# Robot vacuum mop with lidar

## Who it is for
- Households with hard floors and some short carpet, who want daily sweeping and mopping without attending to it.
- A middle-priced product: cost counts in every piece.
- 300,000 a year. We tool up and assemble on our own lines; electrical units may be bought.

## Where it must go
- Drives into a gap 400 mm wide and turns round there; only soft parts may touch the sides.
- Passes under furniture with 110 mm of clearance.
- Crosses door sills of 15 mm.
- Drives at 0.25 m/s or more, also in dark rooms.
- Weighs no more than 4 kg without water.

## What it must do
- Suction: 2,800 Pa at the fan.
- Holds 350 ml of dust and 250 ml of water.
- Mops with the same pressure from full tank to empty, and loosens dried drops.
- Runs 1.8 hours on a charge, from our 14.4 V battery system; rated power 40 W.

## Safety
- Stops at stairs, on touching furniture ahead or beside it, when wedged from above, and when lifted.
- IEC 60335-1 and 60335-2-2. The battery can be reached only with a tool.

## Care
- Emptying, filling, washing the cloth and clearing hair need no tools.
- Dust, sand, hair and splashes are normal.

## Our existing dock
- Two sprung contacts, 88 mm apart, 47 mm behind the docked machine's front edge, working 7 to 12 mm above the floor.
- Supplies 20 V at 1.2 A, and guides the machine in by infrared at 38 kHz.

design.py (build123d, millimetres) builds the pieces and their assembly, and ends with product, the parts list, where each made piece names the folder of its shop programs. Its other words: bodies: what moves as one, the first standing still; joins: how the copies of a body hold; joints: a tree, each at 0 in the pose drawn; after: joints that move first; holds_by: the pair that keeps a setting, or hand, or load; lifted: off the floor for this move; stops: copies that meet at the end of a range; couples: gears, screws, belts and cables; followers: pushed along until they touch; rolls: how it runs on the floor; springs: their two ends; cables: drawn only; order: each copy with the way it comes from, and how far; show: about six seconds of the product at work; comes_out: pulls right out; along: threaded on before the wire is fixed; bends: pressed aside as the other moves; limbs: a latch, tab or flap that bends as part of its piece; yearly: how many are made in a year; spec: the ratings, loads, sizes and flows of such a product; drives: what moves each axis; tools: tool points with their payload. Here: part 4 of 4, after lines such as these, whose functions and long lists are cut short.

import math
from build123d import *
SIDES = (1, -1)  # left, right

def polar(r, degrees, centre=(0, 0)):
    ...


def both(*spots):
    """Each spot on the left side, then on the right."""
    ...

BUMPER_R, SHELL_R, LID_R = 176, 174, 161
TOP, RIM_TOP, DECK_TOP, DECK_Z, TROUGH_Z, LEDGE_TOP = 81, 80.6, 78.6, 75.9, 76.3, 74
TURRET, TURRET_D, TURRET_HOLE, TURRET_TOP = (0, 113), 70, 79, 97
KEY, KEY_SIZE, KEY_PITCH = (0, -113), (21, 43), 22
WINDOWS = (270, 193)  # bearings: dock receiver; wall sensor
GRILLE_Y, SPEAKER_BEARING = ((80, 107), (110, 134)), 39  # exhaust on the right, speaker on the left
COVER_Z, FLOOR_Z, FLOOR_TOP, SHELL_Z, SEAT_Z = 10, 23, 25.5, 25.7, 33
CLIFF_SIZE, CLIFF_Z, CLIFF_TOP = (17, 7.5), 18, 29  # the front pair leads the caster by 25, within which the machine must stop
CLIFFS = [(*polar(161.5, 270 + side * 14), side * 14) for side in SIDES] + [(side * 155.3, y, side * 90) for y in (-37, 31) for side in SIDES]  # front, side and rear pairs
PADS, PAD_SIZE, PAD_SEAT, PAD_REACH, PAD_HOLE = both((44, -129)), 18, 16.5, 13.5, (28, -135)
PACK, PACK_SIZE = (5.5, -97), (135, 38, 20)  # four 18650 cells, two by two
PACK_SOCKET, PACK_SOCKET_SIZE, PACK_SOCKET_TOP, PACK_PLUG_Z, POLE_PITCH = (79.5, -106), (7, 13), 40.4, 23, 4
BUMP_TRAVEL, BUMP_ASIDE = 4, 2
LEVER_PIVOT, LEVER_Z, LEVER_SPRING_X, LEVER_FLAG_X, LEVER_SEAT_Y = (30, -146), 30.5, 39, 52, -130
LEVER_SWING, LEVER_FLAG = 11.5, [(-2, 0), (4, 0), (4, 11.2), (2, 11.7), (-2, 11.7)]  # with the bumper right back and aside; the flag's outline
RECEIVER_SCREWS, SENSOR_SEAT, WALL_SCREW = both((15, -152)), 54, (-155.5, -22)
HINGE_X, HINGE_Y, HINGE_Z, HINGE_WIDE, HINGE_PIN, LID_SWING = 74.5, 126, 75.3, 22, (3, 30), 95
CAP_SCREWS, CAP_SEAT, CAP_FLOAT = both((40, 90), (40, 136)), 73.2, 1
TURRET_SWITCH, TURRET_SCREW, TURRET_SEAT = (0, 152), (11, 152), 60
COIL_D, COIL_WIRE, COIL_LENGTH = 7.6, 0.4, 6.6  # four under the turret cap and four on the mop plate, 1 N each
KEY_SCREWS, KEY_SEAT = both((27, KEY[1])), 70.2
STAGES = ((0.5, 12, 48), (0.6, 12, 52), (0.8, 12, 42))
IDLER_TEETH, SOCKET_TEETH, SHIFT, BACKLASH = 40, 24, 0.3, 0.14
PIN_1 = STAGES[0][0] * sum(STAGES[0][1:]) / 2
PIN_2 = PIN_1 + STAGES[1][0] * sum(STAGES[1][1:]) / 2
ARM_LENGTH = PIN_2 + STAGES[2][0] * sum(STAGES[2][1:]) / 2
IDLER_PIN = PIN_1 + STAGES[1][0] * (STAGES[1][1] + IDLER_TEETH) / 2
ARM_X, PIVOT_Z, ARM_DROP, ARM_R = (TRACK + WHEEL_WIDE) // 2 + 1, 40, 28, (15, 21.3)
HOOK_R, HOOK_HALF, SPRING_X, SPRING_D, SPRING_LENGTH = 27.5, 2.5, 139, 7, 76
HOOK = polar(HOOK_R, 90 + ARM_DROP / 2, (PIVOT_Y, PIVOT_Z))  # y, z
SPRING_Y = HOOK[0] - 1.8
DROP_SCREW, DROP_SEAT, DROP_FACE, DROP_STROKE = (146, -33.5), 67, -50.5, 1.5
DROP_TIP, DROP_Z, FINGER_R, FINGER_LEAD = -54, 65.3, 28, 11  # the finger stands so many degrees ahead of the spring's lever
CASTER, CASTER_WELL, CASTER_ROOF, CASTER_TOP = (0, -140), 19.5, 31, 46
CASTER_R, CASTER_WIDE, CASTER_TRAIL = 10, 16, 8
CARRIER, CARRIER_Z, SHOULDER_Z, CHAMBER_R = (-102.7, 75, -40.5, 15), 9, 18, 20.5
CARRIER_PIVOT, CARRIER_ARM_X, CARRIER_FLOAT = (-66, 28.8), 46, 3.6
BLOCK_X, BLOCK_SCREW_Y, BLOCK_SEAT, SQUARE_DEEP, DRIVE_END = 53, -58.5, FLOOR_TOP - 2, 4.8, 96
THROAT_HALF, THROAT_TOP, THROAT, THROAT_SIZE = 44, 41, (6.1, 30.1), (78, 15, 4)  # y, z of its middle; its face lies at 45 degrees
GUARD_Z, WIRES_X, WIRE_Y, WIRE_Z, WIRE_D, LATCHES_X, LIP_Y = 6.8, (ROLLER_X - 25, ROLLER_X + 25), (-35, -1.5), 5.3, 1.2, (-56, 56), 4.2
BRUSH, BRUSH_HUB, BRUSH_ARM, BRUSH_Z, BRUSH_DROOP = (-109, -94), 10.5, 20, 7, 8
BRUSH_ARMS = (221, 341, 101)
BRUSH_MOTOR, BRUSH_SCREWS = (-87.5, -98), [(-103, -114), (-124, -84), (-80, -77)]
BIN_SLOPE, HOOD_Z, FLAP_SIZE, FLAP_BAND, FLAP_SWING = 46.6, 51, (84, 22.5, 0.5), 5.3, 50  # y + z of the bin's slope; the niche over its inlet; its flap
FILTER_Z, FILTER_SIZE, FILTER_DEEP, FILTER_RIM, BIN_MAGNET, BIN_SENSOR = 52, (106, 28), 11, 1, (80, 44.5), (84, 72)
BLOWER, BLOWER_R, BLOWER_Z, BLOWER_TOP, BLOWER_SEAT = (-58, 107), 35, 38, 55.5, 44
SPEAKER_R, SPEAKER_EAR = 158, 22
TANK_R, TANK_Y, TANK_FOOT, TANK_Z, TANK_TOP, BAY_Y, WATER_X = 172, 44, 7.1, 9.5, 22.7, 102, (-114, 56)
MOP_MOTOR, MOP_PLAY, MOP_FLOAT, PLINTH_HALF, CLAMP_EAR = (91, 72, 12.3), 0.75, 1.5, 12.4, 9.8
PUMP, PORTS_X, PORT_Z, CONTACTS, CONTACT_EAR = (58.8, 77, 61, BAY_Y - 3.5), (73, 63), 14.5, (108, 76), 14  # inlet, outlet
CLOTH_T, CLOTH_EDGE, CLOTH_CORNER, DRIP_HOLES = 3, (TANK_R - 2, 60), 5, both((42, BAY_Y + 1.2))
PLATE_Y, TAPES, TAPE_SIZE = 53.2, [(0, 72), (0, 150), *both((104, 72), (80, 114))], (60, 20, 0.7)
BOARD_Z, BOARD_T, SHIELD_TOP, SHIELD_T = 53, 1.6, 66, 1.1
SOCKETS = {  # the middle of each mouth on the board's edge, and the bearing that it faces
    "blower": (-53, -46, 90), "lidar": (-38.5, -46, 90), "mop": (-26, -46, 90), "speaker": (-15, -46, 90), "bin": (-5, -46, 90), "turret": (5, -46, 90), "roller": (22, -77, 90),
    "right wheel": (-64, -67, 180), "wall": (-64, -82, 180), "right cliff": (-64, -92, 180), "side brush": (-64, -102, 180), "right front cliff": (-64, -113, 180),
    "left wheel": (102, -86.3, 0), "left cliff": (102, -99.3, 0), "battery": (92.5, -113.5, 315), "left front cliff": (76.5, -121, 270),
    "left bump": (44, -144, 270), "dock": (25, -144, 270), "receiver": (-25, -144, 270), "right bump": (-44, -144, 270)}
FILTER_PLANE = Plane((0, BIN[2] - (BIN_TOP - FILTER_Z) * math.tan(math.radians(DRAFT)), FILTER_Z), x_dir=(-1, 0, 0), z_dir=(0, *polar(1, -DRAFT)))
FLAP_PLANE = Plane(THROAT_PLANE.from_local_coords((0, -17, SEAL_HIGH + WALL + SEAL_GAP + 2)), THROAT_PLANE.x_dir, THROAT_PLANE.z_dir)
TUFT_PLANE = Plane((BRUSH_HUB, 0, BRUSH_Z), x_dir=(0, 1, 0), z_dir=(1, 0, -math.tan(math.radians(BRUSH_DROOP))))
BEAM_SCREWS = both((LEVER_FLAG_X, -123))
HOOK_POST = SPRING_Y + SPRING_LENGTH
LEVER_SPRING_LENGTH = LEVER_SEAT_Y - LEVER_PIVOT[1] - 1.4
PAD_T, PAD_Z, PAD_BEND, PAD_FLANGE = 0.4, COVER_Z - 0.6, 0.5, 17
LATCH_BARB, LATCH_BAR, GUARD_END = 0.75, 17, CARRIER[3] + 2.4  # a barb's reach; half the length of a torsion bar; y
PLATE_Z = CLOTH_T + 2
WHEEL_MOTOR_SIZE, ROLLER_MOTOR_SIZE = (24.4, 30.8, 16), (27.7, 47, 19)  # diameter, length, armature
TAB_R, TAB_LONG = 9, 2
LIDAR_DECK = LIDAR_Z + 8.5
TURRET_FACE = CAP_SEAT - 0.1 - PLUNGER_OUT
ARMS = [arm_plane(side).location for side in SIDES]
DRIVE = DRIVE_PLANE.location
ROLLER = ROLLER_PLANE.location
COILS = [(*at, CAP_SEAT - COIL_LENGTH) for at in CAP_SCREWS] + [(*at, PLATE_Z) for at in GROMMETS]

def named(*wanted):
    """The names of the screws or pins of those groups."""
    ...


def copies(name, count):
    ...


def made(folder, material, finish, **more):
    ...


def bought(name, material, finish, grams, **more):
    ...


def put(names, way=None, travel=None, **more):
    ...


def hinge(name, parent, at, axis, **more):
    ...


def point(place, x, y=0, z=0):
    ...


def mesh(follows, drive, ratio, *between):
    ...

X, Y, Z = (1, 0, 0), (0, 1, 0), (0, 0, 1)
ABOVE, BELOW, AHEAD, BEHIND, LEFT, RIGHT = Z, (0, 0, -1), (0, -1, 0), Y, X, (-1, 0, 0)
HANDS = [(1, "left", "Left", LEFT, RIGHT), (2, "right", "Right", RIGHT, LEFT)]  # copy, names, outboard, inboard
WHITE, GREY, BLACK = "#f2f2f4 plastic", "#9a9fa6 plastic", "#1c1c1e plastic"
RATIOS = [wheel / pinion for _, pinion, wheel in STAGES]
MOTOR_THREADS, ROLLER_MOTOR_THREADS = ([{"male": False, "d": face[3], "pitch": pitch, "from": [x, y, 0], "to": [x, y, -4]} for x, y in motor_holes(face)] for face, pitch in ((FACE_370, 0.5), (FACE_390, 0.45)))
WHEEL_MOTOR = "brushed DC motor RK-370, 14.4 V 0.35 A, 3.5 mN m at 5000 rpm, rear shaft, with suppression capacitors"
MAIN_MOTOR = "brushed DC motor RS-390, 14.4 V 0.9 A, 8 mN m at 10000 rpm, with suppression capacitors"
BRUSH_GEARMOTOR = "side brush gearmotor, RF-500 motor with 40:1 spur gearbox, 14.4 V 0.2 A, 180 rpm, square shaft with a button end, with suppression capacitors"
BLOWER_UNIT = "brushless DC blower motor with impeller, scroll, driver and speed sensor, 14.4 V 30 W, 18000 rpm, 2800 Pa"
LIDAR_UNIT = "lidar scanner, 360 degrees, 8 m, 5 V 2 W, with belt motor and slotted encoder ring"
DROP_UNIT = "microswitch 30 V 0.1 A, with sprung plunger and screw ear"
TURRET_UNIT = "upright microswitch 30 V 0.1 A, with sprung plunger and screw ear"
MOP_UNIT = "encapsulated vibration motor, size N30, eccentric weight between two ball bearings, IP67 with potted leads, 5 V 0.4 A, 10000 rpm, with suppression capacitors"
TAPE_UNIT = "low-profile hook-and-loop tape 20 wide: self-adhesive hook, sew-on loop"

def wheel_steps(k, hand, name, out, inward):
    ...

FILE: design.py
def lead(d, colour, *corners, start="frame"):
    """A lead in straight runs, bent to 3.3 diameters at each corner; its first end may ride on a moving body."""
    corners = [Vector(corner) for corner in corners]
    ways = [(b - a).normalized() for a, b in zip(corners, corners[1:])]
    through = [(corners[0], ways[0])]
    for at, come, go in zip(corners[1:], ways, ways[1:]):
        cut = 3.3 * d * math.tan(math.radians(come.get_angle(go)) / 2)
        through += [(at - come * cut, come), (at + go * cut, go)]
    through.append((corners[-1], ways[-1]))
    return {"d": d, "finish": f"{colour} rubber", "through": [[start if k == 0 else "frame", [round(v, 2) for v in at], [round(v, 3) for v in way]] for k, (at, way) in enumerate(through)]}

def into(socket, run, aside=0):
    """The last straight run of a lead, into its socket on the main board."""
    x, y, bearing = SOCKETS[socket]
    mouth = polar(aside, bearing + 90, (x, y))
    return (*polar(run, bearing, mouth), PLUG_Z), (*mouth, PLUG_Z)


def lane(side, z, y):
    """Forward between the bin's well and a wheel housing."""
    return (side * LANE_X, 70, z), (side * LANE_X, y, z)


def pack_leads(colour, s):
    """One of three poles: a loop from the pack to its plug in the bay, and from that plug's socket to the board."""
    x, pole, start, low = PACK_SOCKET[0], PACK_SOCKET[1] + POLE_PITCH * s, PACK[1] + 11 - 2 * s, 15.6 + 1.9 * s
    run = into("battery", 9, 3 * s)
    return [lead(1.6, colour, (PACK[0] + PACK_SIZE[0] / 2, start, 29), (x, start, 29), (x, start, low), (x, pole, low), (x, pole, PACK_PLUG_Z)),
            lead(1.6, colour, (x, pole, PACK_SOCKET_TOP), (x, pole, 46), (*run[0][:2], 46), *run)]


def cliff_lead(k, *rest):
    """Up from a cliff sensor's back."""
    at = CLIFFS[k][:2]
    return lead(1.3, "grey", (*at, CLIFF_TOP), (*at, 40), *rest)


def past_finger(side, z):
    """Forward along a wheel housing's outer edge, beside the drop switch's finger."""
    return (side * 148.4, -63, z), (side * 148.4, -74, z)


PLUG_Z, LANE_X, SOCKET_TOP = BOARD_Z + BOARD_T + 2.4, 102, point(ARMS[0], 0, 12.1, -WHEEL_MOTOR_SIZE[1] - 3.3)
TABS = [point(DRIVE, 0, side * TAB_R, -ROLLER_MOTOR_SIZE[1] - TAB_LONG) for side in SIDES]
PAIR = (("red", 1), ("black", -1))
CABLES = [
    *pack_leads("black", 1), *pack_leads("white", 0), *pack_leads("red", -1),
    lead(1.4, "red", (*PAD_HOLE, PAD_SEAT + PAD_T), (*PAD_HOLE, 44), (26, -153, 44), *into("dock", 9, 1)),
    lead(1.4, "black", (-PAD_HOLE[0], PAD_HOLE[1], PAD_SEAT + PAD_T), (-PAD_HOLE[0], PAD_HOLE[1], 47), (24, -129, 47), (24, -153, 47), *into("dock", 9, -1)),
    *[lead(1.7, colour, (SOCKET_TOP[0], SOCKET_TOP[1] + s, SOCKET_TOP[2]), (SOCKET_TOP[0], SOCKET_TOP[1] + s, 70 + s), (116 + s, -74, 70 + s), *into("left wheel", 14 + s, 1.4 - s), start="left arm") for colour, s in PAIR],
    *[lead(1.7, colour, (-SOCKET_TOP[0], SOCKET_TOP[1] + s, SOCKET_TOP[2]), (-SOCKET_TOP[0], SOCKET_TOP[1] + s, 68), (-84 + s, -66 + s, 68), *into("right wheel", 11, -1 - s), start="right arm") for colour, s in PAIR],
    lead(1.2, "white", (148.4, DROP_FACE, 63.4), past_finger(1, 63.4)[1], *into("left wheel", 20, -4)),
    lead(1.2, "white", (-148.4, DROP_FACE, 63.4), past_finger(-1, 63.4)[1], (-100, -77, 63), *into("right wheel", 16, 4)),
    lead(1.3, "grey", (WALL_SCREW[0] + 2.5, WALL_SCREW[1] - 24, 63), (WALL_SCREW[0] + 2.5, -52, 63), *past_finger(-1, 65.5), (-138, -82, 65.5), *into("wall", 40)),
    cliff_lead(0, (57, -139.5, 49), (76.5, -139.5, 49), *into("left front cliff", 8)),
    cliff_lead(1, (-57, -139.5, 49), (-78, -139.5, 49), *into("right front cliff", 14)),
    cliff_lead(2, (155.3, -56, 52), (153, -57, 67.6), *past_finger(1, 67.6), *into("left cliff", 16)),
    cliff_lead(3, (-155.3, -56, 52), (-153, -57, 67.6), *past_finger(-1, 67.6), (-134, -90, 67.6), *into("right cliff", 36)),
    # the rear pair's leads pass outside the wheel housings, and join the side pair's at their backs
    *[cliff_lead(k, (side * 151.7, 24, 40), (side * 151.7, -25.5, 40), (side * 155.3, -32.5, 40), (side * 155.3, -32.5, CLIFF_TOP)) for k, side in zip((4, 5), SIDES)],
    *[lead(1.3, "grey", (x, y - 8, SEAT_Z + 2), (x, y - 8, 44), (math.copysign(44, x), -153, 44), *into(f"{hand} bump", 9)) for (x, y), (_, hand, *_) in zip(BEAM_SCREWS, HANDS)],
    lead(1.5, "white", (-12, -159, 60), *into("receiver", 15)),
    lead(1.5, "red", (BRUSH_MOTOR[0], BRUSH_MOTOR[1] - 11, 53), (BRUSH_MOTOR[0], BRUSH_MOTOR[1] - 11, 61), *into("side brush", 7)),
    lead(1.3, "red", TABS[0], (19, *TABS[0][1:]), *into("roller", 10, 1), start="carrier"),
    lead(1.3, "black", TABS[1], (21, *TABS[1][1:]), *into("roller", 12, -1), start="carrier"),
    lead(2.4, "red", (BLOWER[0] - 12, BLOWER[1] - 9.5, 61), (BLOWER[0] - 12, 82, 62), *lane(-1, 62, -36), *into("blower", 10)),
    *[lead(1.3, colour, (TURRET[0] - 15 + s, TURRET[1] - 11, 53 + s), (-15 + s, 88, 53 + s), (-28, 74, 53 + s), (-42, 74, 60 + s), *lane(-1, 66.5 + s, -31 + s), *into("lidar", 15 + s, -s)) for colour, s in PAIR],
    *[lead(1, colour, (*polar(SPEAKER_R - 6, SPEAKER_BEARING), 54 + 0.6 * s), (*polar(144, SPEAKER_BEARING), 54 + 0.6 * s), (LANE_X - 1, 84, 58 + 0.6 * s), *lane(1, 60.2 + 0.6 * s, -33.7 + 0.6 * s), *into("speaker", 12.3 + 0.6 * s, 0.7 * s)) for colour, s in PAIR],
    *[lead(1.4, colour, (CONTACTS[0], CONTACTS[1] + 2 * s, SEAT_Z + 2), (CONTACTS[0], CONTACTS[1] + 2 * s, 64 + s), (LANE_X, 64, 64 + s), (LANE_X, -30 + s, 64 + s), *into("mop", 16 + s, 1.2 * s)) for colour, s in PAIR],
    lead(1.3, "white", (TURRET_SWITCH[0], TURRET_SWITCH[1] + 3.1, 63), (TURRET_SWITCH[0], 161, 63), (22, 159, 50), (37, 151, 50), (92, 98, 50), (LANE_X, 84, 67.5), (LANE_X, -39.5, 67.5), (30, -39.5, 67.5), *into("turret", 6.5)),
    lead(1.3, "grey", (BIN_SENSOR[0], BIN_SENSOR[1] - 7.5, SEAT_Z + 6), (BIN_SENSOR[0], BIN_SENSOR[1] - 7.5, PLUG_Z), (LANE_X, 64.5, PLUG_Z), (LANE_X, -36.5, PLUG_Z), *into("bin", 9.5)),
    *[lead(1, colour, (MOP_MOTOR[0], MOP_MOTOR[1] + 20, MOP_MOTOR[2] + 1.5 * s), (MOP_MOTOR[0], 97, MOP_MOTOR[2] + 1.5 * s), (CONTACTS[0], 97, 13 + s), (CONTACTS[0], CONTACTS[1] + 4 + 2 * s, 12.5 + 0.7 * s), (CONTACTS[0], CONTACTS[1] + 4 + 2 * s, TANK_TOP - 5.5), start="mop") for colour, s in PAIR],
    *[lead(1, colour, (CONTACTS[0], CONTACTS[1] - 4 - 2 * s, TANK_TOP - 5.5), (CONTACTS[0], CONTACTS[1] - 4 - 2 * s, 12.5 + 0.7 * s), (CONTACTS[0], 54, 13 + s), (PUMP[0] + 9, 54, 15 + s), (PUMP[0] + 9, PUMP[2], 15 + s)) for colour, s in PAIR],
]

product = {
    "name": "Robot vacuum mop with lidar",
    "yearly": 300000,
    "pieces": {
        "Chassis": made("chassis", "PC-ABS", WHITE),
        "Top shell": made("top_shell", "ABS", WHITE),
        "Lid": made("lid", "PC-ABS", WHITE),
        "Rear cover": made("rear_cover", "PC-ABS", WHITE),
        "Rear rim": made("rear_rim", "ABS", GREY),
        "Turret cap": made("turret_cap", "PC-ABS", WHITE),
        "Coil spring": made("coil_spring", "stainless steel 304", "stainless steel"),
        "Button": made("button", "PC", "#b4b8bc plastic"),
        "Bumper": made("bumper", "ABS", WHITE),
        "Front rim": made("front_rim", "ABS", GREY),
        "Window": made("window", "PC", "#20222e plastic"),
        "Bumper band": made("band", "TPE", "black rubber"),
        "Retaining strip": made("strip", "ABS", WHITE),
        "Leaf spring": made("leaf_spring", "stainless spring steel 301", "stainless steel", flexible=True),
        "Bump lever": made("bump_lever", "acetal (POM)", BLACK),
        "Lever spring": made("lever_spring", "stainless steel 304", "stainless steel"),
        "Bottom cover": made("bottom_cover", "ABS", WHITE),
        "Charging pad": made("charging_pad", "brass C260", "nickel"),
        "Battery pad": made("battery_pad", "foam", "black foam"),
        "Counterweight": made("counterweight", "mild steel S235", "zinc steel"),
        "Left wheel housing": made("left_housing", "PC-ABS", WHITE),
        "Right wheel housing": made("right_housing", "PC-ABS", WHITE),
        "Left gear arm": made("left_arm", "PC-ABS", BLACK),
        "Right gear arm": made("right_arm", "PC-ABS", BLACK),
        "Left arm cover": made("left_arm_cover", "PC-ABS", BLACK),
        "Right arm cover": made("right_arm_cover", "PC-ABS", BLACK),
        "Pinion": made("pinion", "PA6", "ivory plastic"),
        "Roller pinion": made("roller_pinion", "PA6", "ivory plastic"),
        "First gear": made("first_gear", "acetal (POM)", WHITE),
        "Second gear": made("second_gear", "PA6", "ivory plastic"),
        "Output gear": made("output_gear", "acetal (POM)", WHITE),
        "Wheel hub": made("wheel_hub", "ABS", "dark grey plastic"),
        "Tyre": made("tyre", "TPE", "black rubber"),
        "Suspension spring": made("wheel_spring", "spring steel", "zinc steel"),
        "Caster fork": made("caster_fork", "acetal (POM)", WHITE),
        "Caster roller": made("caster_roller", "PA6", BLACK),
        "Roller carrier": made("carrier", "PC-ABS", GREY),
        "Pivot block": made("pivot_block", "acetal (POM)", WHITE),
        "Gear case": made("gear_case", "PC-ABS", BLACK),
        "Gear cover": made("gear_cover", "PC-ABS", BLACK),
        "Idler gear": made("idler_gear", "PA6", "ivory plastic"),
        "Socket gear": made("socket_gear", "acetal (POM)", WHITE),
        "Roller core": made("roller_core", "PA6-GF30", GREY),
        "Roller blades": made("roller_fins", "rubber", "#e8702a rubber"),
        "Drive plug": made("drive_plug", "PA6", GREY),
        "Idle plug": made("idle_plug", "PA6", GREY),
        "End cap": made("end_cap", "ABS", GREY),
        "Roller guard": made("guard", "ABS", GREY),
        "Guard wire": made("guard_wire", "stainless steel 304", "stainless steel", set=True),
        "Guard lip": made("guard_lip", "rubber EPDM", "dark grey rubber"),
        "Throat seal": made("throat_seal", "silicone", "black rubber"),
        "Side brush hub": made("brush_hub", "PA6", WHITE),
        "Side brush arms": made("brush_arms", "TPE", "white rubber"),
        "Dust bin": made("bin", "PC", "clear"),
        "Bin flap": made("bin_flap", "rubber EPDM", "dark grey rubber"),
        "Filter rim": made("filter_rim", "silicone", "light grey rubber"),
        "Filter mesh": made("filter_mesh", "fabric", "white fabric"),
        "Bin lid": made("bin_lid", "PC", "clear"),
        "Bin gasket": made("bin_gasket", "foam", "black foam"),
        "Duct gasket": made("duct_gasket", "foam", "black foam"),
        "Filter gasket": made("filter_gasket", "foam", "black foam"),
        "Suction duct": made("suction_duct", "ABS", BLACK),
        "Blower seal": made("blower_seal", "foam", "black foam"),
        "Exhaust duct": made("exhaust_duct", "ABS", BLACK),
        "Muffler": made("muffler", "foam", "dark grey foam"),
        "Main board": made("main_board", "FR4", "green"),
        "Board shield": made("shield", "PP", "clear"),
        "Water tank": made("tank", "PC", "#4a4846 plastic"),
        "Tank floor": made("tank_floor", "PC", "#4a4846 plastic"),
        "Filler plug": made("filler_plug", "silicone", "light grey rubber"),
        "Pump seal": made("pump_seal", "silicone", "light grey rubber"),
        "Motor clamp": made("motor_clamp", "PA6", "dark grey plastic"),
        "Mop plate": made("mop_plate", "PA6-GF30", "dark grey plastic"),
        "Mop cloth": made("cloth", "fabric", "grey fabric"),
        "Wheel motor": bought(WHEEL_MOTOR, "steel", "zinc steel", 36, threads=MOTOR_THREADS),
        "Wheel motor rotor": bought(WHEEL_MOTOR, "steel", "steel", 17),
        "Wheel encoder": bought("Hall encoder board for 370 motors, 3.3 V, with socket", "FR4", "green plastic", 3),
        "Encoder magnet": bought("eight-pole encoder magnet disc 15 x 2.5", "ferrite", BLACK, 2),
        "Wheel bearing outer ring": {"bought": "BEARING 688"},
        "Wheel bearing inner ring": {"bought": "BEARING 688"},
        "Drop switch": bought(DROP_UNIT, "PA6", BLACK, 2),
        "Drop switch plunger": bought(DROP_UNIT, "acetal (POM)", WHITE, 0.1),
        "Turret switch": bought(TURRET_UNIT, "PA6", BLACK, 2),
        "Turret switch plunger": bought(TURRET_UNIT, "acetal (POM)", WHITE, 0.1),
        "Roller motor": bought(MAIN_MOTOR, "steel", "zinc steel", 72, threads=ROLLER_MOTOR_THREADS),
        "Roller motor rotor": bought(MAIN_MOTOR, "steel", "steel", 38),
        "Roller bearing outer ring": {"bought": "BEARING 684"},
        "Roller bearing inner ring": {"bought": "BEARING 684"},
        "Side brush gearmotor": bought(BRUSH_GEARMOTOR, "PA6", BLACK, 66),
        "Side brush shaft": bought(BRUSH_GEARMOTOR, "steel", "steel", 6),
        "Bristle tuft": bought("tuft of nylon bristles 0.2, 65 long", "PA6", WHITE, 0.4, flexible=True),
        "Filter": bought("pleated E11 air filter 106 x 28 x 11, in an ABS frame", "ABS", "white plastic", 16),
        "Bin magnet": {"bought": "MAGNET 10x5"},
        "Bin sensor": bought("Hall switch module 3.3 V", "PA6", BLACK, 2),
        "Blower": bought(BLOWER_UNIT, "PC-ABS", BLACK, 120),
        "Blower impeller": bought(BLOWER_UNIT, "PC", "light grey plastic", 40),
        "Lidar base": bought(LIDAR_UNIT, "PC", BLACK, 115),
        "Lidar head": bought(LIDAR_UNIT, "PC", "#a3122a plastic", 60),
        "Speaker": bought("boxed loudspeaker 8 ohm 1 W", "ABS", BLACK, 16),
        "Dock receiver": bought("twin infrared receiver module 38 kHz, 3.3 V", "PC", BLACK, 4),
        "Wall sensor": bought("infrared wall distance sensor 3.3 V", "PC", BLACK, 3),
        "Cliff sensor": bought("infrared cliff sensor 3.3 V, with locking wings", "PC", BLACK, 3),
        "Bump sensor": bought("slotted light barrier 3.3 V", "PC", BLACK, 2),
        "Battery": bought("lithium-ion battery pack, 4 x 18650, 14.4 V 3.2 Ah, with protection board, fuse and thermistor", "PVC", "#1e56d0 plastic", 210),
        "Battery socket": bought("three-pole panel socket 7 A, with locking wings", "PA6", WHITE, 1.5),
        "Battery plug": bought("three-pole keyed plug 7 A", "PA6", WHITE, 1),
        "Spring contacts": bought("four-pole pogo pin connector 2 A, domed pins of 2 mm stroke", "PA6", BLACK, 3),
        "Contact pads": bought("four-pole gold pad connector 2 A, with potted leads", "PA6", BLACK, 2),
        "Water pump": bought("micro solenoid water pump 5 V 0.3 A, with strainer, check valves and potted coil", "PP", WHITE, 18),
        "Mop motor": bought(MOP_UNIT, "stainless steel 304", "stainless steel", 10),
        "Mop motor rotor": bought(MOP_UNIT, "steel", "steel", 6),
        "Grommet": bought("silicone damping grommet 8.6 x 6", "silicone", "light grey rubber", 0.3),
        "Hook tape": bought(TAPE_UNIT, "fabric", "black fabric", 0.4),
        "Loop tape": bought(TAPE_UNIT, "fabric", "grey fabric", 0.3),
        "Caster axle": bought("stainless pin ISO 2338 3 x 26", "stainless steel 304", "stainless steel", 1.5),
        "Pin": {"bought": "ISO2338 2x16"},
        "Hinge pin": {"bought": "ISO2338 3x30"},
        "Screw": {"bought": "TAPPING 2.9x9.5"},
        "Small screw": {"bought": "TAPPING 2.2x6.5"},
        "Flange screw": bought("stainless flange-head screw for plastics 2.9 x 7", "stainless steel 304", "stainless steel", 0.9, threads=[{"male": True, "d": 2.9, "pitch": -1.3, "from": [0, 0, 0], "to": [0, 0, -7]}]),
        "Motor screw": bought("pan-head screw ISO 7045 M3 x 5, with a nylon locking patch", "steel", "zinc steel", 0.6, threads=[{"male": True, "d": 3, "pitch": 0.5, "from": [0, 0, 0], "to": [0, 0, -5]}]),
        "Roller motor screw": bought("pan-head screw ISO 7045 M2.5 x 5, with a nylon locking patch", "steel", "zinc steel", 0.4, threads=[{"male": True, "d": 2.5, "pitch": 0.45, "from": [0, 0, 0], "to": [0, 0, -5]}]),
    },
    "bodies": {
        "frame": ["Chassis-1"],
        **{body: members for k, hand, name, *_ in HANDS for body, members in {
            f"{hand} arm": [f"{name} gear arm-1", f"{name} arm cover-1", f"Wheel motor-{k}", f"Wheel encoder-{k}", f"Wheel bearing outer ring-{k}", *named(f"{hand} arm", f"{hand} motor", f"{hand} pins")],
            f"{hand} wheel": [f"Wheel hub-{k}", f"Tyre-{k}", f"Output gear-{k}", f"Wheel bearing inner ring-{k}", *named(f"{hand} hub")],
            f"{hand} second gear": [f"Second gear-{k}"],
            f"{hand} first gear": [f"First gear-{k}"],
            f"{hand} rotor": [f"Wheel motor rotor-{k}", f"Pinion-{k}", f"Encoder magnet-{k}"],
            f"{hand} plunger": [f"Drop switch plunger-{k}"],
            f"{hand} lever": [f"Bump lever-{k}"]}.items()},
        "caster": ["Caster fork-1", "Caster axle-1", *named("caster")],
        "caster roller": ["Caster roller-1"],
        "carrier": ["Roller carrier-1", "Gear case-1", "Gear cover-1", "Roller motor-1", "End cap-1", *copies("Roller bearing outer ring", 2), "Roller guard-1", *copies("Guard wire", 2), "Guard lip-1", *named("gear case", "gear cover", "roller motor", "roller pins")],
        "roller": ["Roller core-1", "Roller blades-1", "Drive plug-1", "Idle plug-1", *copies("Roller bearing inner ring", 2), "Socket gear-1"],
        "idler": ["Idler gear-1"],
        "roller first gear": ["First gear-3"],
        "roller rotor": ["Roller motor rotor-1", "Roller pinion-1"],
        "side brush": ["Side brush shaft-1", "Side brush hub-1", "Side brush arms-1", *copies("Bristle tuft", 3)],
        "blower": ["Blower impeller-1"],
        "lidar": ["Lidar head-1"],
        "eccentric": ["Mop motor rotor-1"],
        "mop": ["Mop plate-1", *copies("Hook tape", len(TAPES)), *copies("Loop tape", len(TAPES)), "Mop cloth-1", "Mop motor-1", "Motor clamp-1", *named("mop", "mop motor")],
        "bin": ["Dust bin-1", "Bin flap-1", "Bin lid-1", "Bin gasket-1", "Bin magnet-1", "Filter-1", "Filter rim-1", "Filter mesh-1", "Filter gasket-1"],
        "bumper": ["Bumper-1", "Front rim-1", *copies("Window", 2), "Bumper band-1", "Retaining strip-1", *named("strip")],
        "lid": ["Lid-1"],
        "turret cap": ["Turret cap-1"],
        "turret plunger": ["Turret switch plunger-1"],
    },
    # Welds are ultrasonic, the tank's by laser; their energy directors are left out
    # Bearings, gear pins and pinions also lie between shoulders, so that their press fits only centre them.
    "joins": [
        ["Rear rim-1", "Top shell-1", "weld"], ["Front rim-1", "Bumper-1", "weld"], *[[pane, "Bumper-1", "weld"] for pane in copies("Window", 2)],
        *[join for k, hand, name, *_ in HANDS for join in (
            [f"Wheel bearing outer ring-{k}", f"{name} gear arm-1", "press"], [f"Wheel bearing inner ring-{k}", f"Output gear-{k}", "press"],
            [f"Pinion-{k}", f"Wheel motor rotor-{k}", "press"], [f"Encoder magnet-{k}", f"Wheel motor rotor-{k}", "glue"],  # the ferrite disc slips on, with epoxy
            [f"Wheel encoder-{k}", f"Wheel motor-{k}", "solder"], [f"Tyre-{k}", f"Wheel hub-{k}", "overmould"],
            *[[pin, f"{name} gear arm-1", "press"] for pin in named(f"{hand} pins")])],
        *[[pin, "Gear case-1", "press"] for pin in named("roller pins")],
        ["Roller pinion-1", "Roller motor rotor-1", "press"], ["Caster axle-1", "Caster fork-1", "snap"],
        ["Roller blades-1", "Roller core-1", "overmould"], ["Drive plug-1", "Roller core-1", "weld"], ["Idle plug-1", "Roller core-1", "weld"],
        ["Roller bearing inner ring-1", "Idle plug-1", "press"], ["Roller bearing outer ring-1", "End cap-1", "press"],
        ["Roller bearing inner ring-2", "Socket gear-1", "press"], ["Roller bearing outer ring-2", "Gear cover-1", "press"],
        ["Roller guard-1", "Roller carrier-1", "snap"], *[[wire, "Roller guard-1", "stake"] for wire in copies("Guard wire", 2)],
        ["Guard lip-1", "Roller guard-1", "snap"], ["Throat seal-1", "Top shell-1", "snap"],
        *[["Side brush arms-1", insert, "overmould"] for insert in ("Side brush hub-1", *copies("Bristle tuft", 3))],
        ["Side brush hub-1", "Side brush shaft-1", "snap"],
        ["Filter rim-1", "Filter-1", "press"], ["Filter rim-1", "Dust bin-1", "press"], ["Filter mesh-1", "Filter-1", "glue"], ["Bin flap-1", "Dust bin-1", "glue"],
        ["Bin lid-1", "Dust bin-1", "snap"], ["Filter gasket-1", "Filter-1", "glue"],
        ["Bin magnet-1", "Dust bin-1", "glue"], ["Bin gasket-1", "Bin lid-1", "glue"], ["Duct gasket-1", "Suction duct-1", "glue"],
        *[[unit, "Chassis-1", "snap"] for unit in ("Battery socket-1", *copies("Cliff sensor", 6))],
        ["Battery plug-1", "Battery socket-1", "press"],  # its contacts and latch hold it
        ["Blower seal-1", "Suction duct-1", "glue"], ["Muffler-1", "Chassis-1", "glue"], *[[foam, "Chassis-1", "glue"] for foam in copies("Battery pad", 2)],
        ["Tank floor-1", "Water tank-1", "weld"], ["Filler plug-1", "Water tank-1", "press"], ["Contact pads-1", "Water tank-1", "glue"],
        *[join for seal in copies("Pump seal", 2) for join in ([seal, "Water tank-1", "press"], ["Water pump-1", seal, "press"])], ["Motor clamp-1", "Mop motor-1", "clamp"],
        ["Water tank-1", "Chassis-1", "snap"],  # with both clips pressed, the whole mop module slides out to the rear
        *[[tape, "Mop plate-1", "glue"] for tape in copies("Hook tape", len(TAPES))],
        *[[tape, "Mop cloth-1", "sew"] for tape in copies("Loop tape", len(TAPES))],  # the cloth peels off the hooks for washing
    ],
    "joints": [
        *[joint for (k, hand, *_), arm in zip(HANDS, ARMS) for joint in (
            hinge(f"{hand} arm", "frame", point(arm, 0), RIGHT, range=[0, ARM_DROP], lifted=True),
            hinge(f"{hand} wheel", f"{hand} arm", point(arm, ARM_LENGTH), X),
            hinge(f"{hand} second gear", f"{hand} arm", point(arm, PIN_2, z=8), X),
            hinge(f"{hand} first gear", f"{hand} arm", point(arm, PIN_1, z=8), X),
            hinge(f"{hand} rotor", f"{hand} arm", point(arm, 0), X))],
        hinge("caster", "frame", (*CASTER, CASTER_ROOF), Z),
        hinge("caster roller", "caster", (CASTER[0], CASTER[1] + CASTER_TRAIL, CASTER_R), X),
        hinge("carrier", "frame", (0, *CARRIER_PIVOT), X, range=[-CARRIER_FLOAT, CARRIER_FLOAT], lifted=True, holds_by="load"),
        hinge("roller", "carrier", point(ROLLER, 0), X),
        hinge("idler", "carrier", point(DRIVE, IDLER_PIN, z=11), X),
        hinge("roller first gear", "carrier", point(DRIVE, PIN_1, z=8), X),
        hinge("roller rotor", "carrier", point(DRIVE, 0), X),
        hinge("side brush", "frame", (*BRUSH, FLOOR_Z), Z),
        hinge("blower", "frame", (*BLOWER, BLOWER_TOP), Z),
        hinge("lidar", "frame", (*TURRET, LIDAR_DECK + 4), Z),
        # four springs and its weight press the plate down with 4.5 to 6.3 N; its shake of 0.1 to either side, in the grommets, is no joint
        {"name": "mop", "type": "slide", "on": "frame", "moves": "mop", "at": [0, 100, PLATE_Z], "axis": list(Z), "range": [-MOP_FLOAT, MOP_FLOAT], "lifted": True},
        hinge("eccentric", "mop", MOP_MOTOR, Y),
        # the bumper also gives 2 to either side, which its V slots turn into this travel
        {"name": "bumper", "type": "slide", "on": "frame", "moves": "bumper", "at": [0, -100, FLOOR_Z], "axis": list(Y), "range": [0, BUMP_TRAVEL]},
        *[hinge(f"{hand} lever", "frame", (*at, LEVER_Z), (0, 0, side), range=[0, LEVER_SWING]) for (_, hand, *_), at, side in zip(HANDS, both(LEVER_PIVOT), SIDES)],
        *[{"name": f"{hand} plunger", "type": "slide", "on": "frame", "moves": f"{hand} plunger", "at": [x, DROP_FACE, DROP_Z], "axis": list(Y), "range": [0, DROP_STROKE]} for (_, hand, *_), (x, _) in zip(HANDS, both(DROP_SCREW))],
        # low furniture presses the cap down; a knock on its front tips its rear down onto the same switch, which is no joint
        {"name": "turret cap", "type": "slide", "on": "frame", "moves": "turret cap", "at": [*TURRET, CAP_SEAT], "axis": list(BELOW), "range": [0, CAP_FLOAT]},
        {"name": "turret plunger", "type": "slide", "on": "frame", "moves": "turret plunger", "at": [*TURRET_SWITCH, TURRET_FACE], "axis": list(BELOW), "range": [0, DROP_STROKE]},
        hinge("lid", "frame", (0, HINGE_Y, HINGE_Z), RIGHT, range=[0, LID_SWING], holds_by="hand"),
        # the filter's gasket holds the bin down by friction until a hand lifts it
        {"name": "bin", "type": "slide", "on": "frame", "moves": "bin", "at": [0, 15, FILTER_Z], "axis": list(Z), "range": [0, 55], "comes_out": True, "after": {"lid": LID_SWING}, "holds_by": "hand"},
    ],
    "stops": [
        *[stop for _, hand, name, *_ in HANDS for stop in [{"joint": f"{hand} arm", "at": at, "between": [f"{name} gear arm-1", f"{name} wheel housing-1"]} for at in (0, ARM_DROP)]],
        {"joint": "carrier", "at": -CARRIER_FLOAT, "between": ["Roller carrier-1", "Chassis-1"]},
        {"joint": "carrier", "at": CARRIER_FLOAT, "between": ["Roller carrier-1", "Top shell-1"]},
        {"joint": "bumper", "at": 0, "between": ["Retaining strip-1", "Chassis-1"]},
        {"joint": "bumper", "at": BUMP_TRAVEL, "between": ["Bumper-1", "Chassis-1"]},
        {"joint": "mop", "at": MOP_FLOAT, "between": ["Mop plate-1", "Tank floor-1"]},
        {"joint": "mop", "at": -MOP_FLOAT, "between": [named("mop")[0], "Grommet-1"]},
        {"joint": "turret cap", "at": 0, "between": ["Turret cap-1", named("cap")[0]]},
        {"joint": "turret cap", "at": CAP_FLOAT, "between": ["Turret cap-1", "Top shell-1"]},
        {"joint": "bin", "at": 0, "between": ["Dust bin-1", "Top shell-1"]},
        {"joint": "lid", "at": 0, "between": ["Lid-1", "Top shell-1"]},
        {"joint": "lid", "at": LID_SWING, "between": ["Lid-1", "Rear cover-1"]},
    ],
    "couples": [
        *[couple for k, hand, *_ in HANDS for couple in (
            mesh(f"{hand} second gear", f"{hand} wheel", RATIOS[2], f"Second gear-{k}", f"Output gear-{k}"),
            mesh(f"{hand} first gear", f"{hand} second gear", RATIOS[1], f"First gear-{k}", f"Second gear-{k}"),
            mesh(f"{hand} rotor", f"{hand} first gear", RATIOS[0], f"Pinion-{k}", f"First gear-{k}"))],
        mesh("idler", "roller", SOCKET_TEETH / IDLER_TEETH, "Idler gear-1", "Socket gear-1"),
        mesh("roller first gear", "idler", IDLER_TEETH / STAGES[1][1], "First gear-3", "Idler gear-1"),
        mesh("roller rotor", "roller first gear", RATIOS[0], "Roller pinion-1", "First gear-3"),
    ],
    "followers": [follower for k, hand, name, *_ in HANDS for follower in (
        {"joint": f"{hand} lever", "between": [f"Bump lever-{k}", "Bumper-1"], "toward": -1},
        {"joint": f"{hand} plunger", "between": [f"Drop switch plunger-{k}", f"{name} arm cover-1"], "toward": -1})] + [
        {"joint": "turret plunger", "between": ["Turret switch plunger-1", "Turret cap-1"], "toward": -1}],
    "limbs": [
        {"name": "key", "of": "Button-1", "box": [[-12, KEY[1] - 23, BOARD_Z], [12, KEY[1] + 23, TOP + 1]], "at": [*KEY, KEY_SEAT - 0.6], "axis": list(X), "range": [-2.9, 2.9]},
        *[{"name": f"{hand} guard tab", "of": "Roller guard-1", "box": [[x - 6.5, CARRIER[3] - 1.2, GUARD_Z - 1], [x + 6.5, GUARD_END + 9, SHOULDER_Z + 4]],
           "at": [x, GUARD_END - 1.1, GUARD_Z + 1.1], "axis": list(RIGHT), "range": [0, 5.5]} for hand, x in zip(("right", "left"), LATCHES_X)],
        {"name": "flap", "of": "Bin flap-1", "box": [[-FLAP_SIZE[0], FLAP_BAND, -1], [FLAP_SIZE[0], FLAP_SIZE[1] + 1, 2]],
         "at": point(FLAP_PLANE.location, 0, FLAP_BAND, FLAP_SIZE[2]), "axis": list(X), "range": [0, FLAP_SWING]},
    ],
    # the bellows' lower neck stays in the carrier as that floats; the bristles' tips flick past the right wheel while that hangs
    "bends": [["Leaf spring-1", "Bumper-1"], ["Throat seal-1", "Roller carrier-1"], ["Throat seal-1", "Dust bin-1"], *[[tuft, wheel] for tuft in copies("Bristle tuft", 3) for wheel in ("Tyre-2", "Wheel hub-2")]],
    "springs": [
        *[{"copy": f"Suspension spring-{k}", "from": [f"{hand} arm", [side * SPRING_X, SPRING_Y, HOOK[1]]], "to": ["frame", [side * SPRING_X, HOOK_POST, HOOK[1]]]} for (k, hand, *_), side in zip(HANDS, SIDES)],
        *[{"copy": f"Lever spring-{k}", "from": [f"{hand} lever", [side * LEVER_SPRING_X, LEVER_SEAT_Y - LEVER_SPRING_LENGTH, LEVER_Z]], "to": ["frame", [side * LEVER_SPRING_X, LEVER_SEAT_Y, LEVER_Z]]} for (k, hand, *_), side in zip(HANDS, SIDES)],
        *[{"copy": f"Coil spring-{k}", "from": [below, [x, y, z]], "to": [above, [x, y, z + COIL_LENGTH]]}
          for k, ((x, y, z), (below, above)) in enumerate(zip(COILS, 4 * [("frame", "turret cap")] + 4 * [("mop", "frame")]), 1)],
    ],
    "rolls": {"along": list(AHEAD), "wheels": [["left wheel", "Tyre-1"], ["right wheel", "Tyre-2"], ["caster roller", "Caster roller-1"]]},
    "drives": [
        *[{"joint": f"{hand} wheel", "by": [f"Wheel motor-{k}", f"Wheel motor rotor-{k}"], "rated": 0.15, "peak": 0.5, "speed": 490} for k, hand, *_ in HANDS],
        {"joint": "roller", "by": ["Roller motor-1", "Roller motor rotor-1"], "rated": 0.05, "peak": 0.15, "speed": 7500},
        {"joint": "side brush", "by": ["Side brush gearmotor-1", "Side brush shaft-1"], "rated": 0.03, "peak": 0.12, "speed": 1080},
        {"joint": "blower", "by": ["Blower-1", "Blower impeller-1"], "rated": 0.012, "peak": 0.02, "speed": 108000},
        {"joint": "lidar", "by": ["Lidar base-1", "Lidar head-1"], "rated": 0.004, "peak": 0.012, "speed": 1800},
        {"joint": "eccentric", "by": ["Mop motor-1", "Mop motor rotor-1"], "rated": 0.001, "peak": 0.003, "speed": 60000},
    ],
    "tools": [{"on": "Water tank-1", "at": [0, 105, TANK_TOP], "payload_kg": 0.25}],
    # Rails: the pack, 14.4 V (socket "battery", fuse F1), feeds VBAT, 5 A, through main switch Q2. The first key or the dock turns Q2 on, U3 holds it, and a long press lets it go.
    #   5 V 2 A from VBAT (U1) for lidar, mop, pump and amplifier; 3.3 V 2 A from VBAT (U2) for navigation computer A1 with flash U10, controller U3, Wi-Fi U4, gyroscope U5 and sensors.
    # Charger U9 with switch Q1 takes 20 V 1.2 A from the pads (socket "dock"), and gives the pack 1.1 A, then 16.8 V; it needs no controller, so a flat pack recovers.
    # Wheel motors: bridges U6 and U7, 1.5 A limit; the six-pole "left wheel" and "right wheel" leads also carry encoder and drop switch to U3.
    # Roller motor: Q3 with a shunt, "roller". Side brush: Q4 with a shunt and resettable fuse F2, "side brush". Blower: its own driver, VBAT, PWM and speed pulse, "blower".
    # Lidar: 5 V and a serial line to A1, belt motor by Q5, "lidar". Mop motor and pump: Q6 and Q7, "mop", through the spring contacts. Speaker: U8, "speaker".
    # Six cliff sensors (the rear pair's wires join the side pair's leads), wall sensor, two bump sensors, dock receiver, bin sensor, turret switch: 3.3 V and an input of U3 each, on the lead of their name.
    # No brakes and no stop button: either key, a cliff, a stall, a wheel dropped for 0.5 s or the watchdog makes U3 cut the drives; the pack's protection is the last cut-off.
    "cables": CABLES,
    "order": [
        put("Chassis-1"),
        put([*copies("Battery pad", 2), "Battery socket-1"], BELOW, 35),
        put(copies("Cliff sensor", 6), ABOVE, 55),
        # the dock lead's two tags come down through the floor, and go under the pads' inner screws
        put(copies("Charging pad", 2), BELOW, 20),
        put(named("pads"), BELOW, 20),
        *[step for hand in HANDS for step in wheel_steps(*hand)],
        put(named("housings"), ABOVE, 45),
        put(copies("Suspension spring", 2), ABOVE, 20),
        {"group": "caster roller", "steps": [put("Caster roller-1"), put("Caster axle-1", LEFT, 35)]},
        {"group": "caster", "steps": [put("Caster fork-1"), put("@caster roller", BELOW, 25)]},
        put("@caster", BELOW, 35),
        put(named("caster"), ABOVE, 45),
        {"group": "roller drive", "steps": [
            put("Gear case-1"), put(named("roller pins"), LEFT, 25), put(["Roller motor-1", "Roller motor rotor-1"], RIGHT, 30), put(named("roller motor"), LEFT, 25),
            put("Roller pinion-1", LEFT, 20), put("First gear-3", LEFT, 20), put("Idler gear-1", LEFT, 20), put("Socket gear-1", LEFT, 25),
            put(["Roller bearing outer ring-2", "Roller bearing inner ring-2"], LEFT, 12), put("Gear cover-1", LEFT, 15), put(named("gear cover"), LEFT, 15)]},
        {"group": "roller module", "steps": [
            put("Roller carrier-1"), put("Pivot block-1", LEFT, 12), put("Pivot block-2", RIGHT, 12),
            put("@roller drive", LEFT, 60), put(named("gear case"), LEFT, 30)]},
        put("@roller module", ABOVE, 80),
        put(named("pivot blocks"), BELOW, 30),
        put(["Side brush gearmotor-1", "Side brush shaft-1"], ABOVE, 70),
        put(named("brush drive"), ABOVE, 50),
        put(copies("Bump sensor", 2), ABOVE, 50),
        *[put(f"Bump lever-{k}", ABOVE, 50, turn={"at": [*at, LEVER_Z], "axis": [0, 0, side], "angle": -5}) for k, at, side in zip((1, 2), both(LEVER_PIVOT), SIDES)],
        put(copies("Lever spring", 2), ABOVE, 50),
        put("Leaf spring-1", ABOVE, 45),
        put(named("levers", "leaf"), ABOVE, 50),
        {"group": "duct", "steps": [put("Suction duct-1"), put("Duct gasket-1", BELOW, 10)]},
        put("@duct", ABOVE, 45),
        put(named("suction duct"), ABOVE, 50),
        put("Blower seal-1", ABOVE, 45),
        put(["Blower-1", "Blower impeller-1"], ABOVE, 45),
        put(named("blower"), ABOVE, 40),
        put("Muffler-1", ABOVE, 50),
        put("Exhaust duct-1", ABOVE, 40),
        put(named("exhaust"), ABOVE, 45),
        put(["Speaker-1", "Spring contacts-1", "Bin sensor-1"], ABOVE, 55),
        put(named("small units"), ABOVE, 50),
        put(["Lidar base-1", "Lidar head-1"], ABOVE, 45),
        put(named("lidar"), ABOVE, 50),
        put(["Turret switch-1", "Turret switch plunger-1"], ABOVE, 40),
        put(named("turret switch"), ABOVE, 40),

        put(["Dock receiver-1", "Wall sensor-1", *copies("Drop switch", 2), *copies("Drop switch plunger", 2)], ABOVE, 45),
        put(named("sensors"), ABOVE, 45),
        put("Counterweight-1", ABOVE, 45),
        put(named("weight"), ABOVE, 45),
        put("Main board-1", ABOVE, 45),
        put("Board shield-1", ABOVE, 45),
        put(named("board"), ABOVE, 50),
        {"group": "bin lid", "steps": [put("Bin lid-1"), put("Bin gasket-1", BELOW, 20)]},
        {"group": "filter", "steps": [put("Filter-1"), put("Filter rim-1", -FILTER_PLANE.z_dir, 15), put("Filter mesh-1", -FILTER_PLANE.z_dir, 10), put("Filter gasket-1", FILTER_PLANE.z_dir, 10)]},
        {"group": "bin", "steps": [put("Dust bin-1"), put(["Bin magnet-1", "Bin flap-1"], ABOVE, 50), put("@filter", FILTER_PLANE.z_dir, 20), put("@bin lid", ABOVE, 25)]},
        {"group": "lid", "steps": [put("Lid-1"), put("Hinge pin-1", LEFT, 30), put("Hinge pin-2", RIGHT, 30)]},
        {"group": "top", "steps": [
            put("Top shell-1"), put("Rear rim-1", ABOVE, 15), put("Button-1", BELOW, 60), put(named("button"), BELOW, 55),
            put("Throat seal-1", BELOW, 30), put(copies("Coil spring", 8)[:4], ABOVE, 20), put("Turret cap-1", ABOVE, 15), put(named("cap"), ABOVE, 35),
            put("@bin", ABOVE, 75), put("@lid", ABOVE, 45), put("Rear cover-1", ABOVE, 30), put(named("rear cover"), BELOW, 55)]},
        put("@top", ABOVE, 75),
        put(named("shell"), BELOW, 60),
        put(named("studs"), BELOW, 25),
        {"group": "bumper", "steps": [
            put("Bumper-1"), put("Front rim-1", ABOVE, 15), put("Window-1", BEHIND, 30), put("Window-2", (*polar(-1, WINDOWS[1]), 0), 30)]},
        put("@bumper", AHEAD, 200),
        put("Bumper band-1", BELOW, 25),
        put("Retaining strip-1", BELOW, 30),
        put(named("strip"), BELOW, 30),
        put(["Battery-1", "Battery plug-1"], BELOW, 40),
        put("Bottom cover-1", BELOW, 30),
        put(named("bottom cover"), BELOW, 30),
        {"group": "roller", "steps": [
            put("Roller core-1"), put("Roller blades-1", in_place="poured"), put("Drive plug-1", LEFT, 20), put("Idle plug-1", RIGHT, 20),
            put(["Roller bearing outer ring-1", "Roller bearing inner ring-1"], RIGHT, 12), put("End cap-1", RIGHT, 12)]},
        put("@roller", path=[[-SQUARE_DEEP - 0.4, 0, 0], [0, 0, -45]]),
        {"group": "guard", "steps": [put("Roller guard-1"), put(copies("Guard wire", 2), BELOW, 12), put("Guard lip-1", ABOVE, 25)]},
        put("@guard", BELOW, 25),
        # hub and tufts lie in the mould first, and the arms are moulded over them
        {"group": "brush", "steps": [
            put("Side brush hub-1"), put("Side brush arms-1", in_place="poured"),
            *[put(tuft, TUFT_PLANE.z_dir.rotate(Axis.Z, bearing), 20) for tuft, bearing in zip(copies("Bristle tuft", 3), BRUSH_ARMS)]]},
        put("@brush", BELOW, 20),
        {"group": "mop drive", "steps": [put("Mop plate-1"), put(["Mop motor-1", "Mop motor rotor-1"], ABOVE, 15), put("Motor clamp-1", ABOVE, 15), put(named("mop motor"), ABOVE, 15),
                                         put(copies("Coil spring", 8)[4:], ABOVE, 20), put(copies("Hook tape", len(TAPES)) + copies("Loop tape", len(TAPES)), BELOW, 10)]},
        {"group": "tank floor", "steps": [put("Tank floor-1"), put(copies("Grommet", 4), ABOVE, 15)]},
        {"group": "mop module", "steps": [
            put("Water tank-1"), put("Contact pads-1", BELOW, 20), put(copies("Pump seal", 2), AHEAD, 70), put("Water pump-1", AHEAD, 70), put("@tank floor", BELOW, 20),
            put("@mop drive", BELOW, 25), put(named("mop"), ABOVE, 25), put("Mop cloth-1", BELOW, 10), put("Filler plug-1", ABOVE, 12)]},
        put("@mop module", BEHIND, 145),
    ],
    "show": [
        {"move": {"roll": 300, "lidar": 1440, "side brush": 1080, "roller": 2880, "blower": 5400, "eccentric": 4320}, "seconds": 3, "steady": True},
        {"move": {"bumper": BUMP_TRAVEL, "lidar": 1620}, "seconds": 0.4},
        {"move": {"bumper": 0, "roll": 200, "caster": 180, "lidar": 1980, "side brush": 1440, "roller": 3600, "eccentric": 5400}, "seconds": 1},
        {"move": {"lid": LID_SWING}, "seconds": 1},
        {"move": {"bin": 55}, "seconds": 0.6},
        {"move": {"bin": 0}, "seconds": 0.5},
        {"move": {"lid": 0}, "seconds": 0.8},
    ],
    "spec": {
        "size": [2 * BUMPER_R, None, TURRET_TOP], "grams": 3600, "volts": 14.4, "watts": 40, "run_hours": 1.8,
        "flows": [
            {"of": "air", "bar": 0.028, "in": [0, THROAT[0], 22], "out": [0, 35, FILTER_Z], "open": {"flap": FLAP_SWING}, "bore": 8},  # from the roller into the bin
            {"of": "air", "bar": 0.028, "in": [0, 63, FILTER_Z], "out": [-125, 90, 45], "bore": 6},  # from the filter through the blower
            {"of": "water", "bar": 0.1, "in": [0, 120, 15], "out": [*DRIP_HOLES[1], TANK_Z + 2], "bore": 1.2}],
    },
}
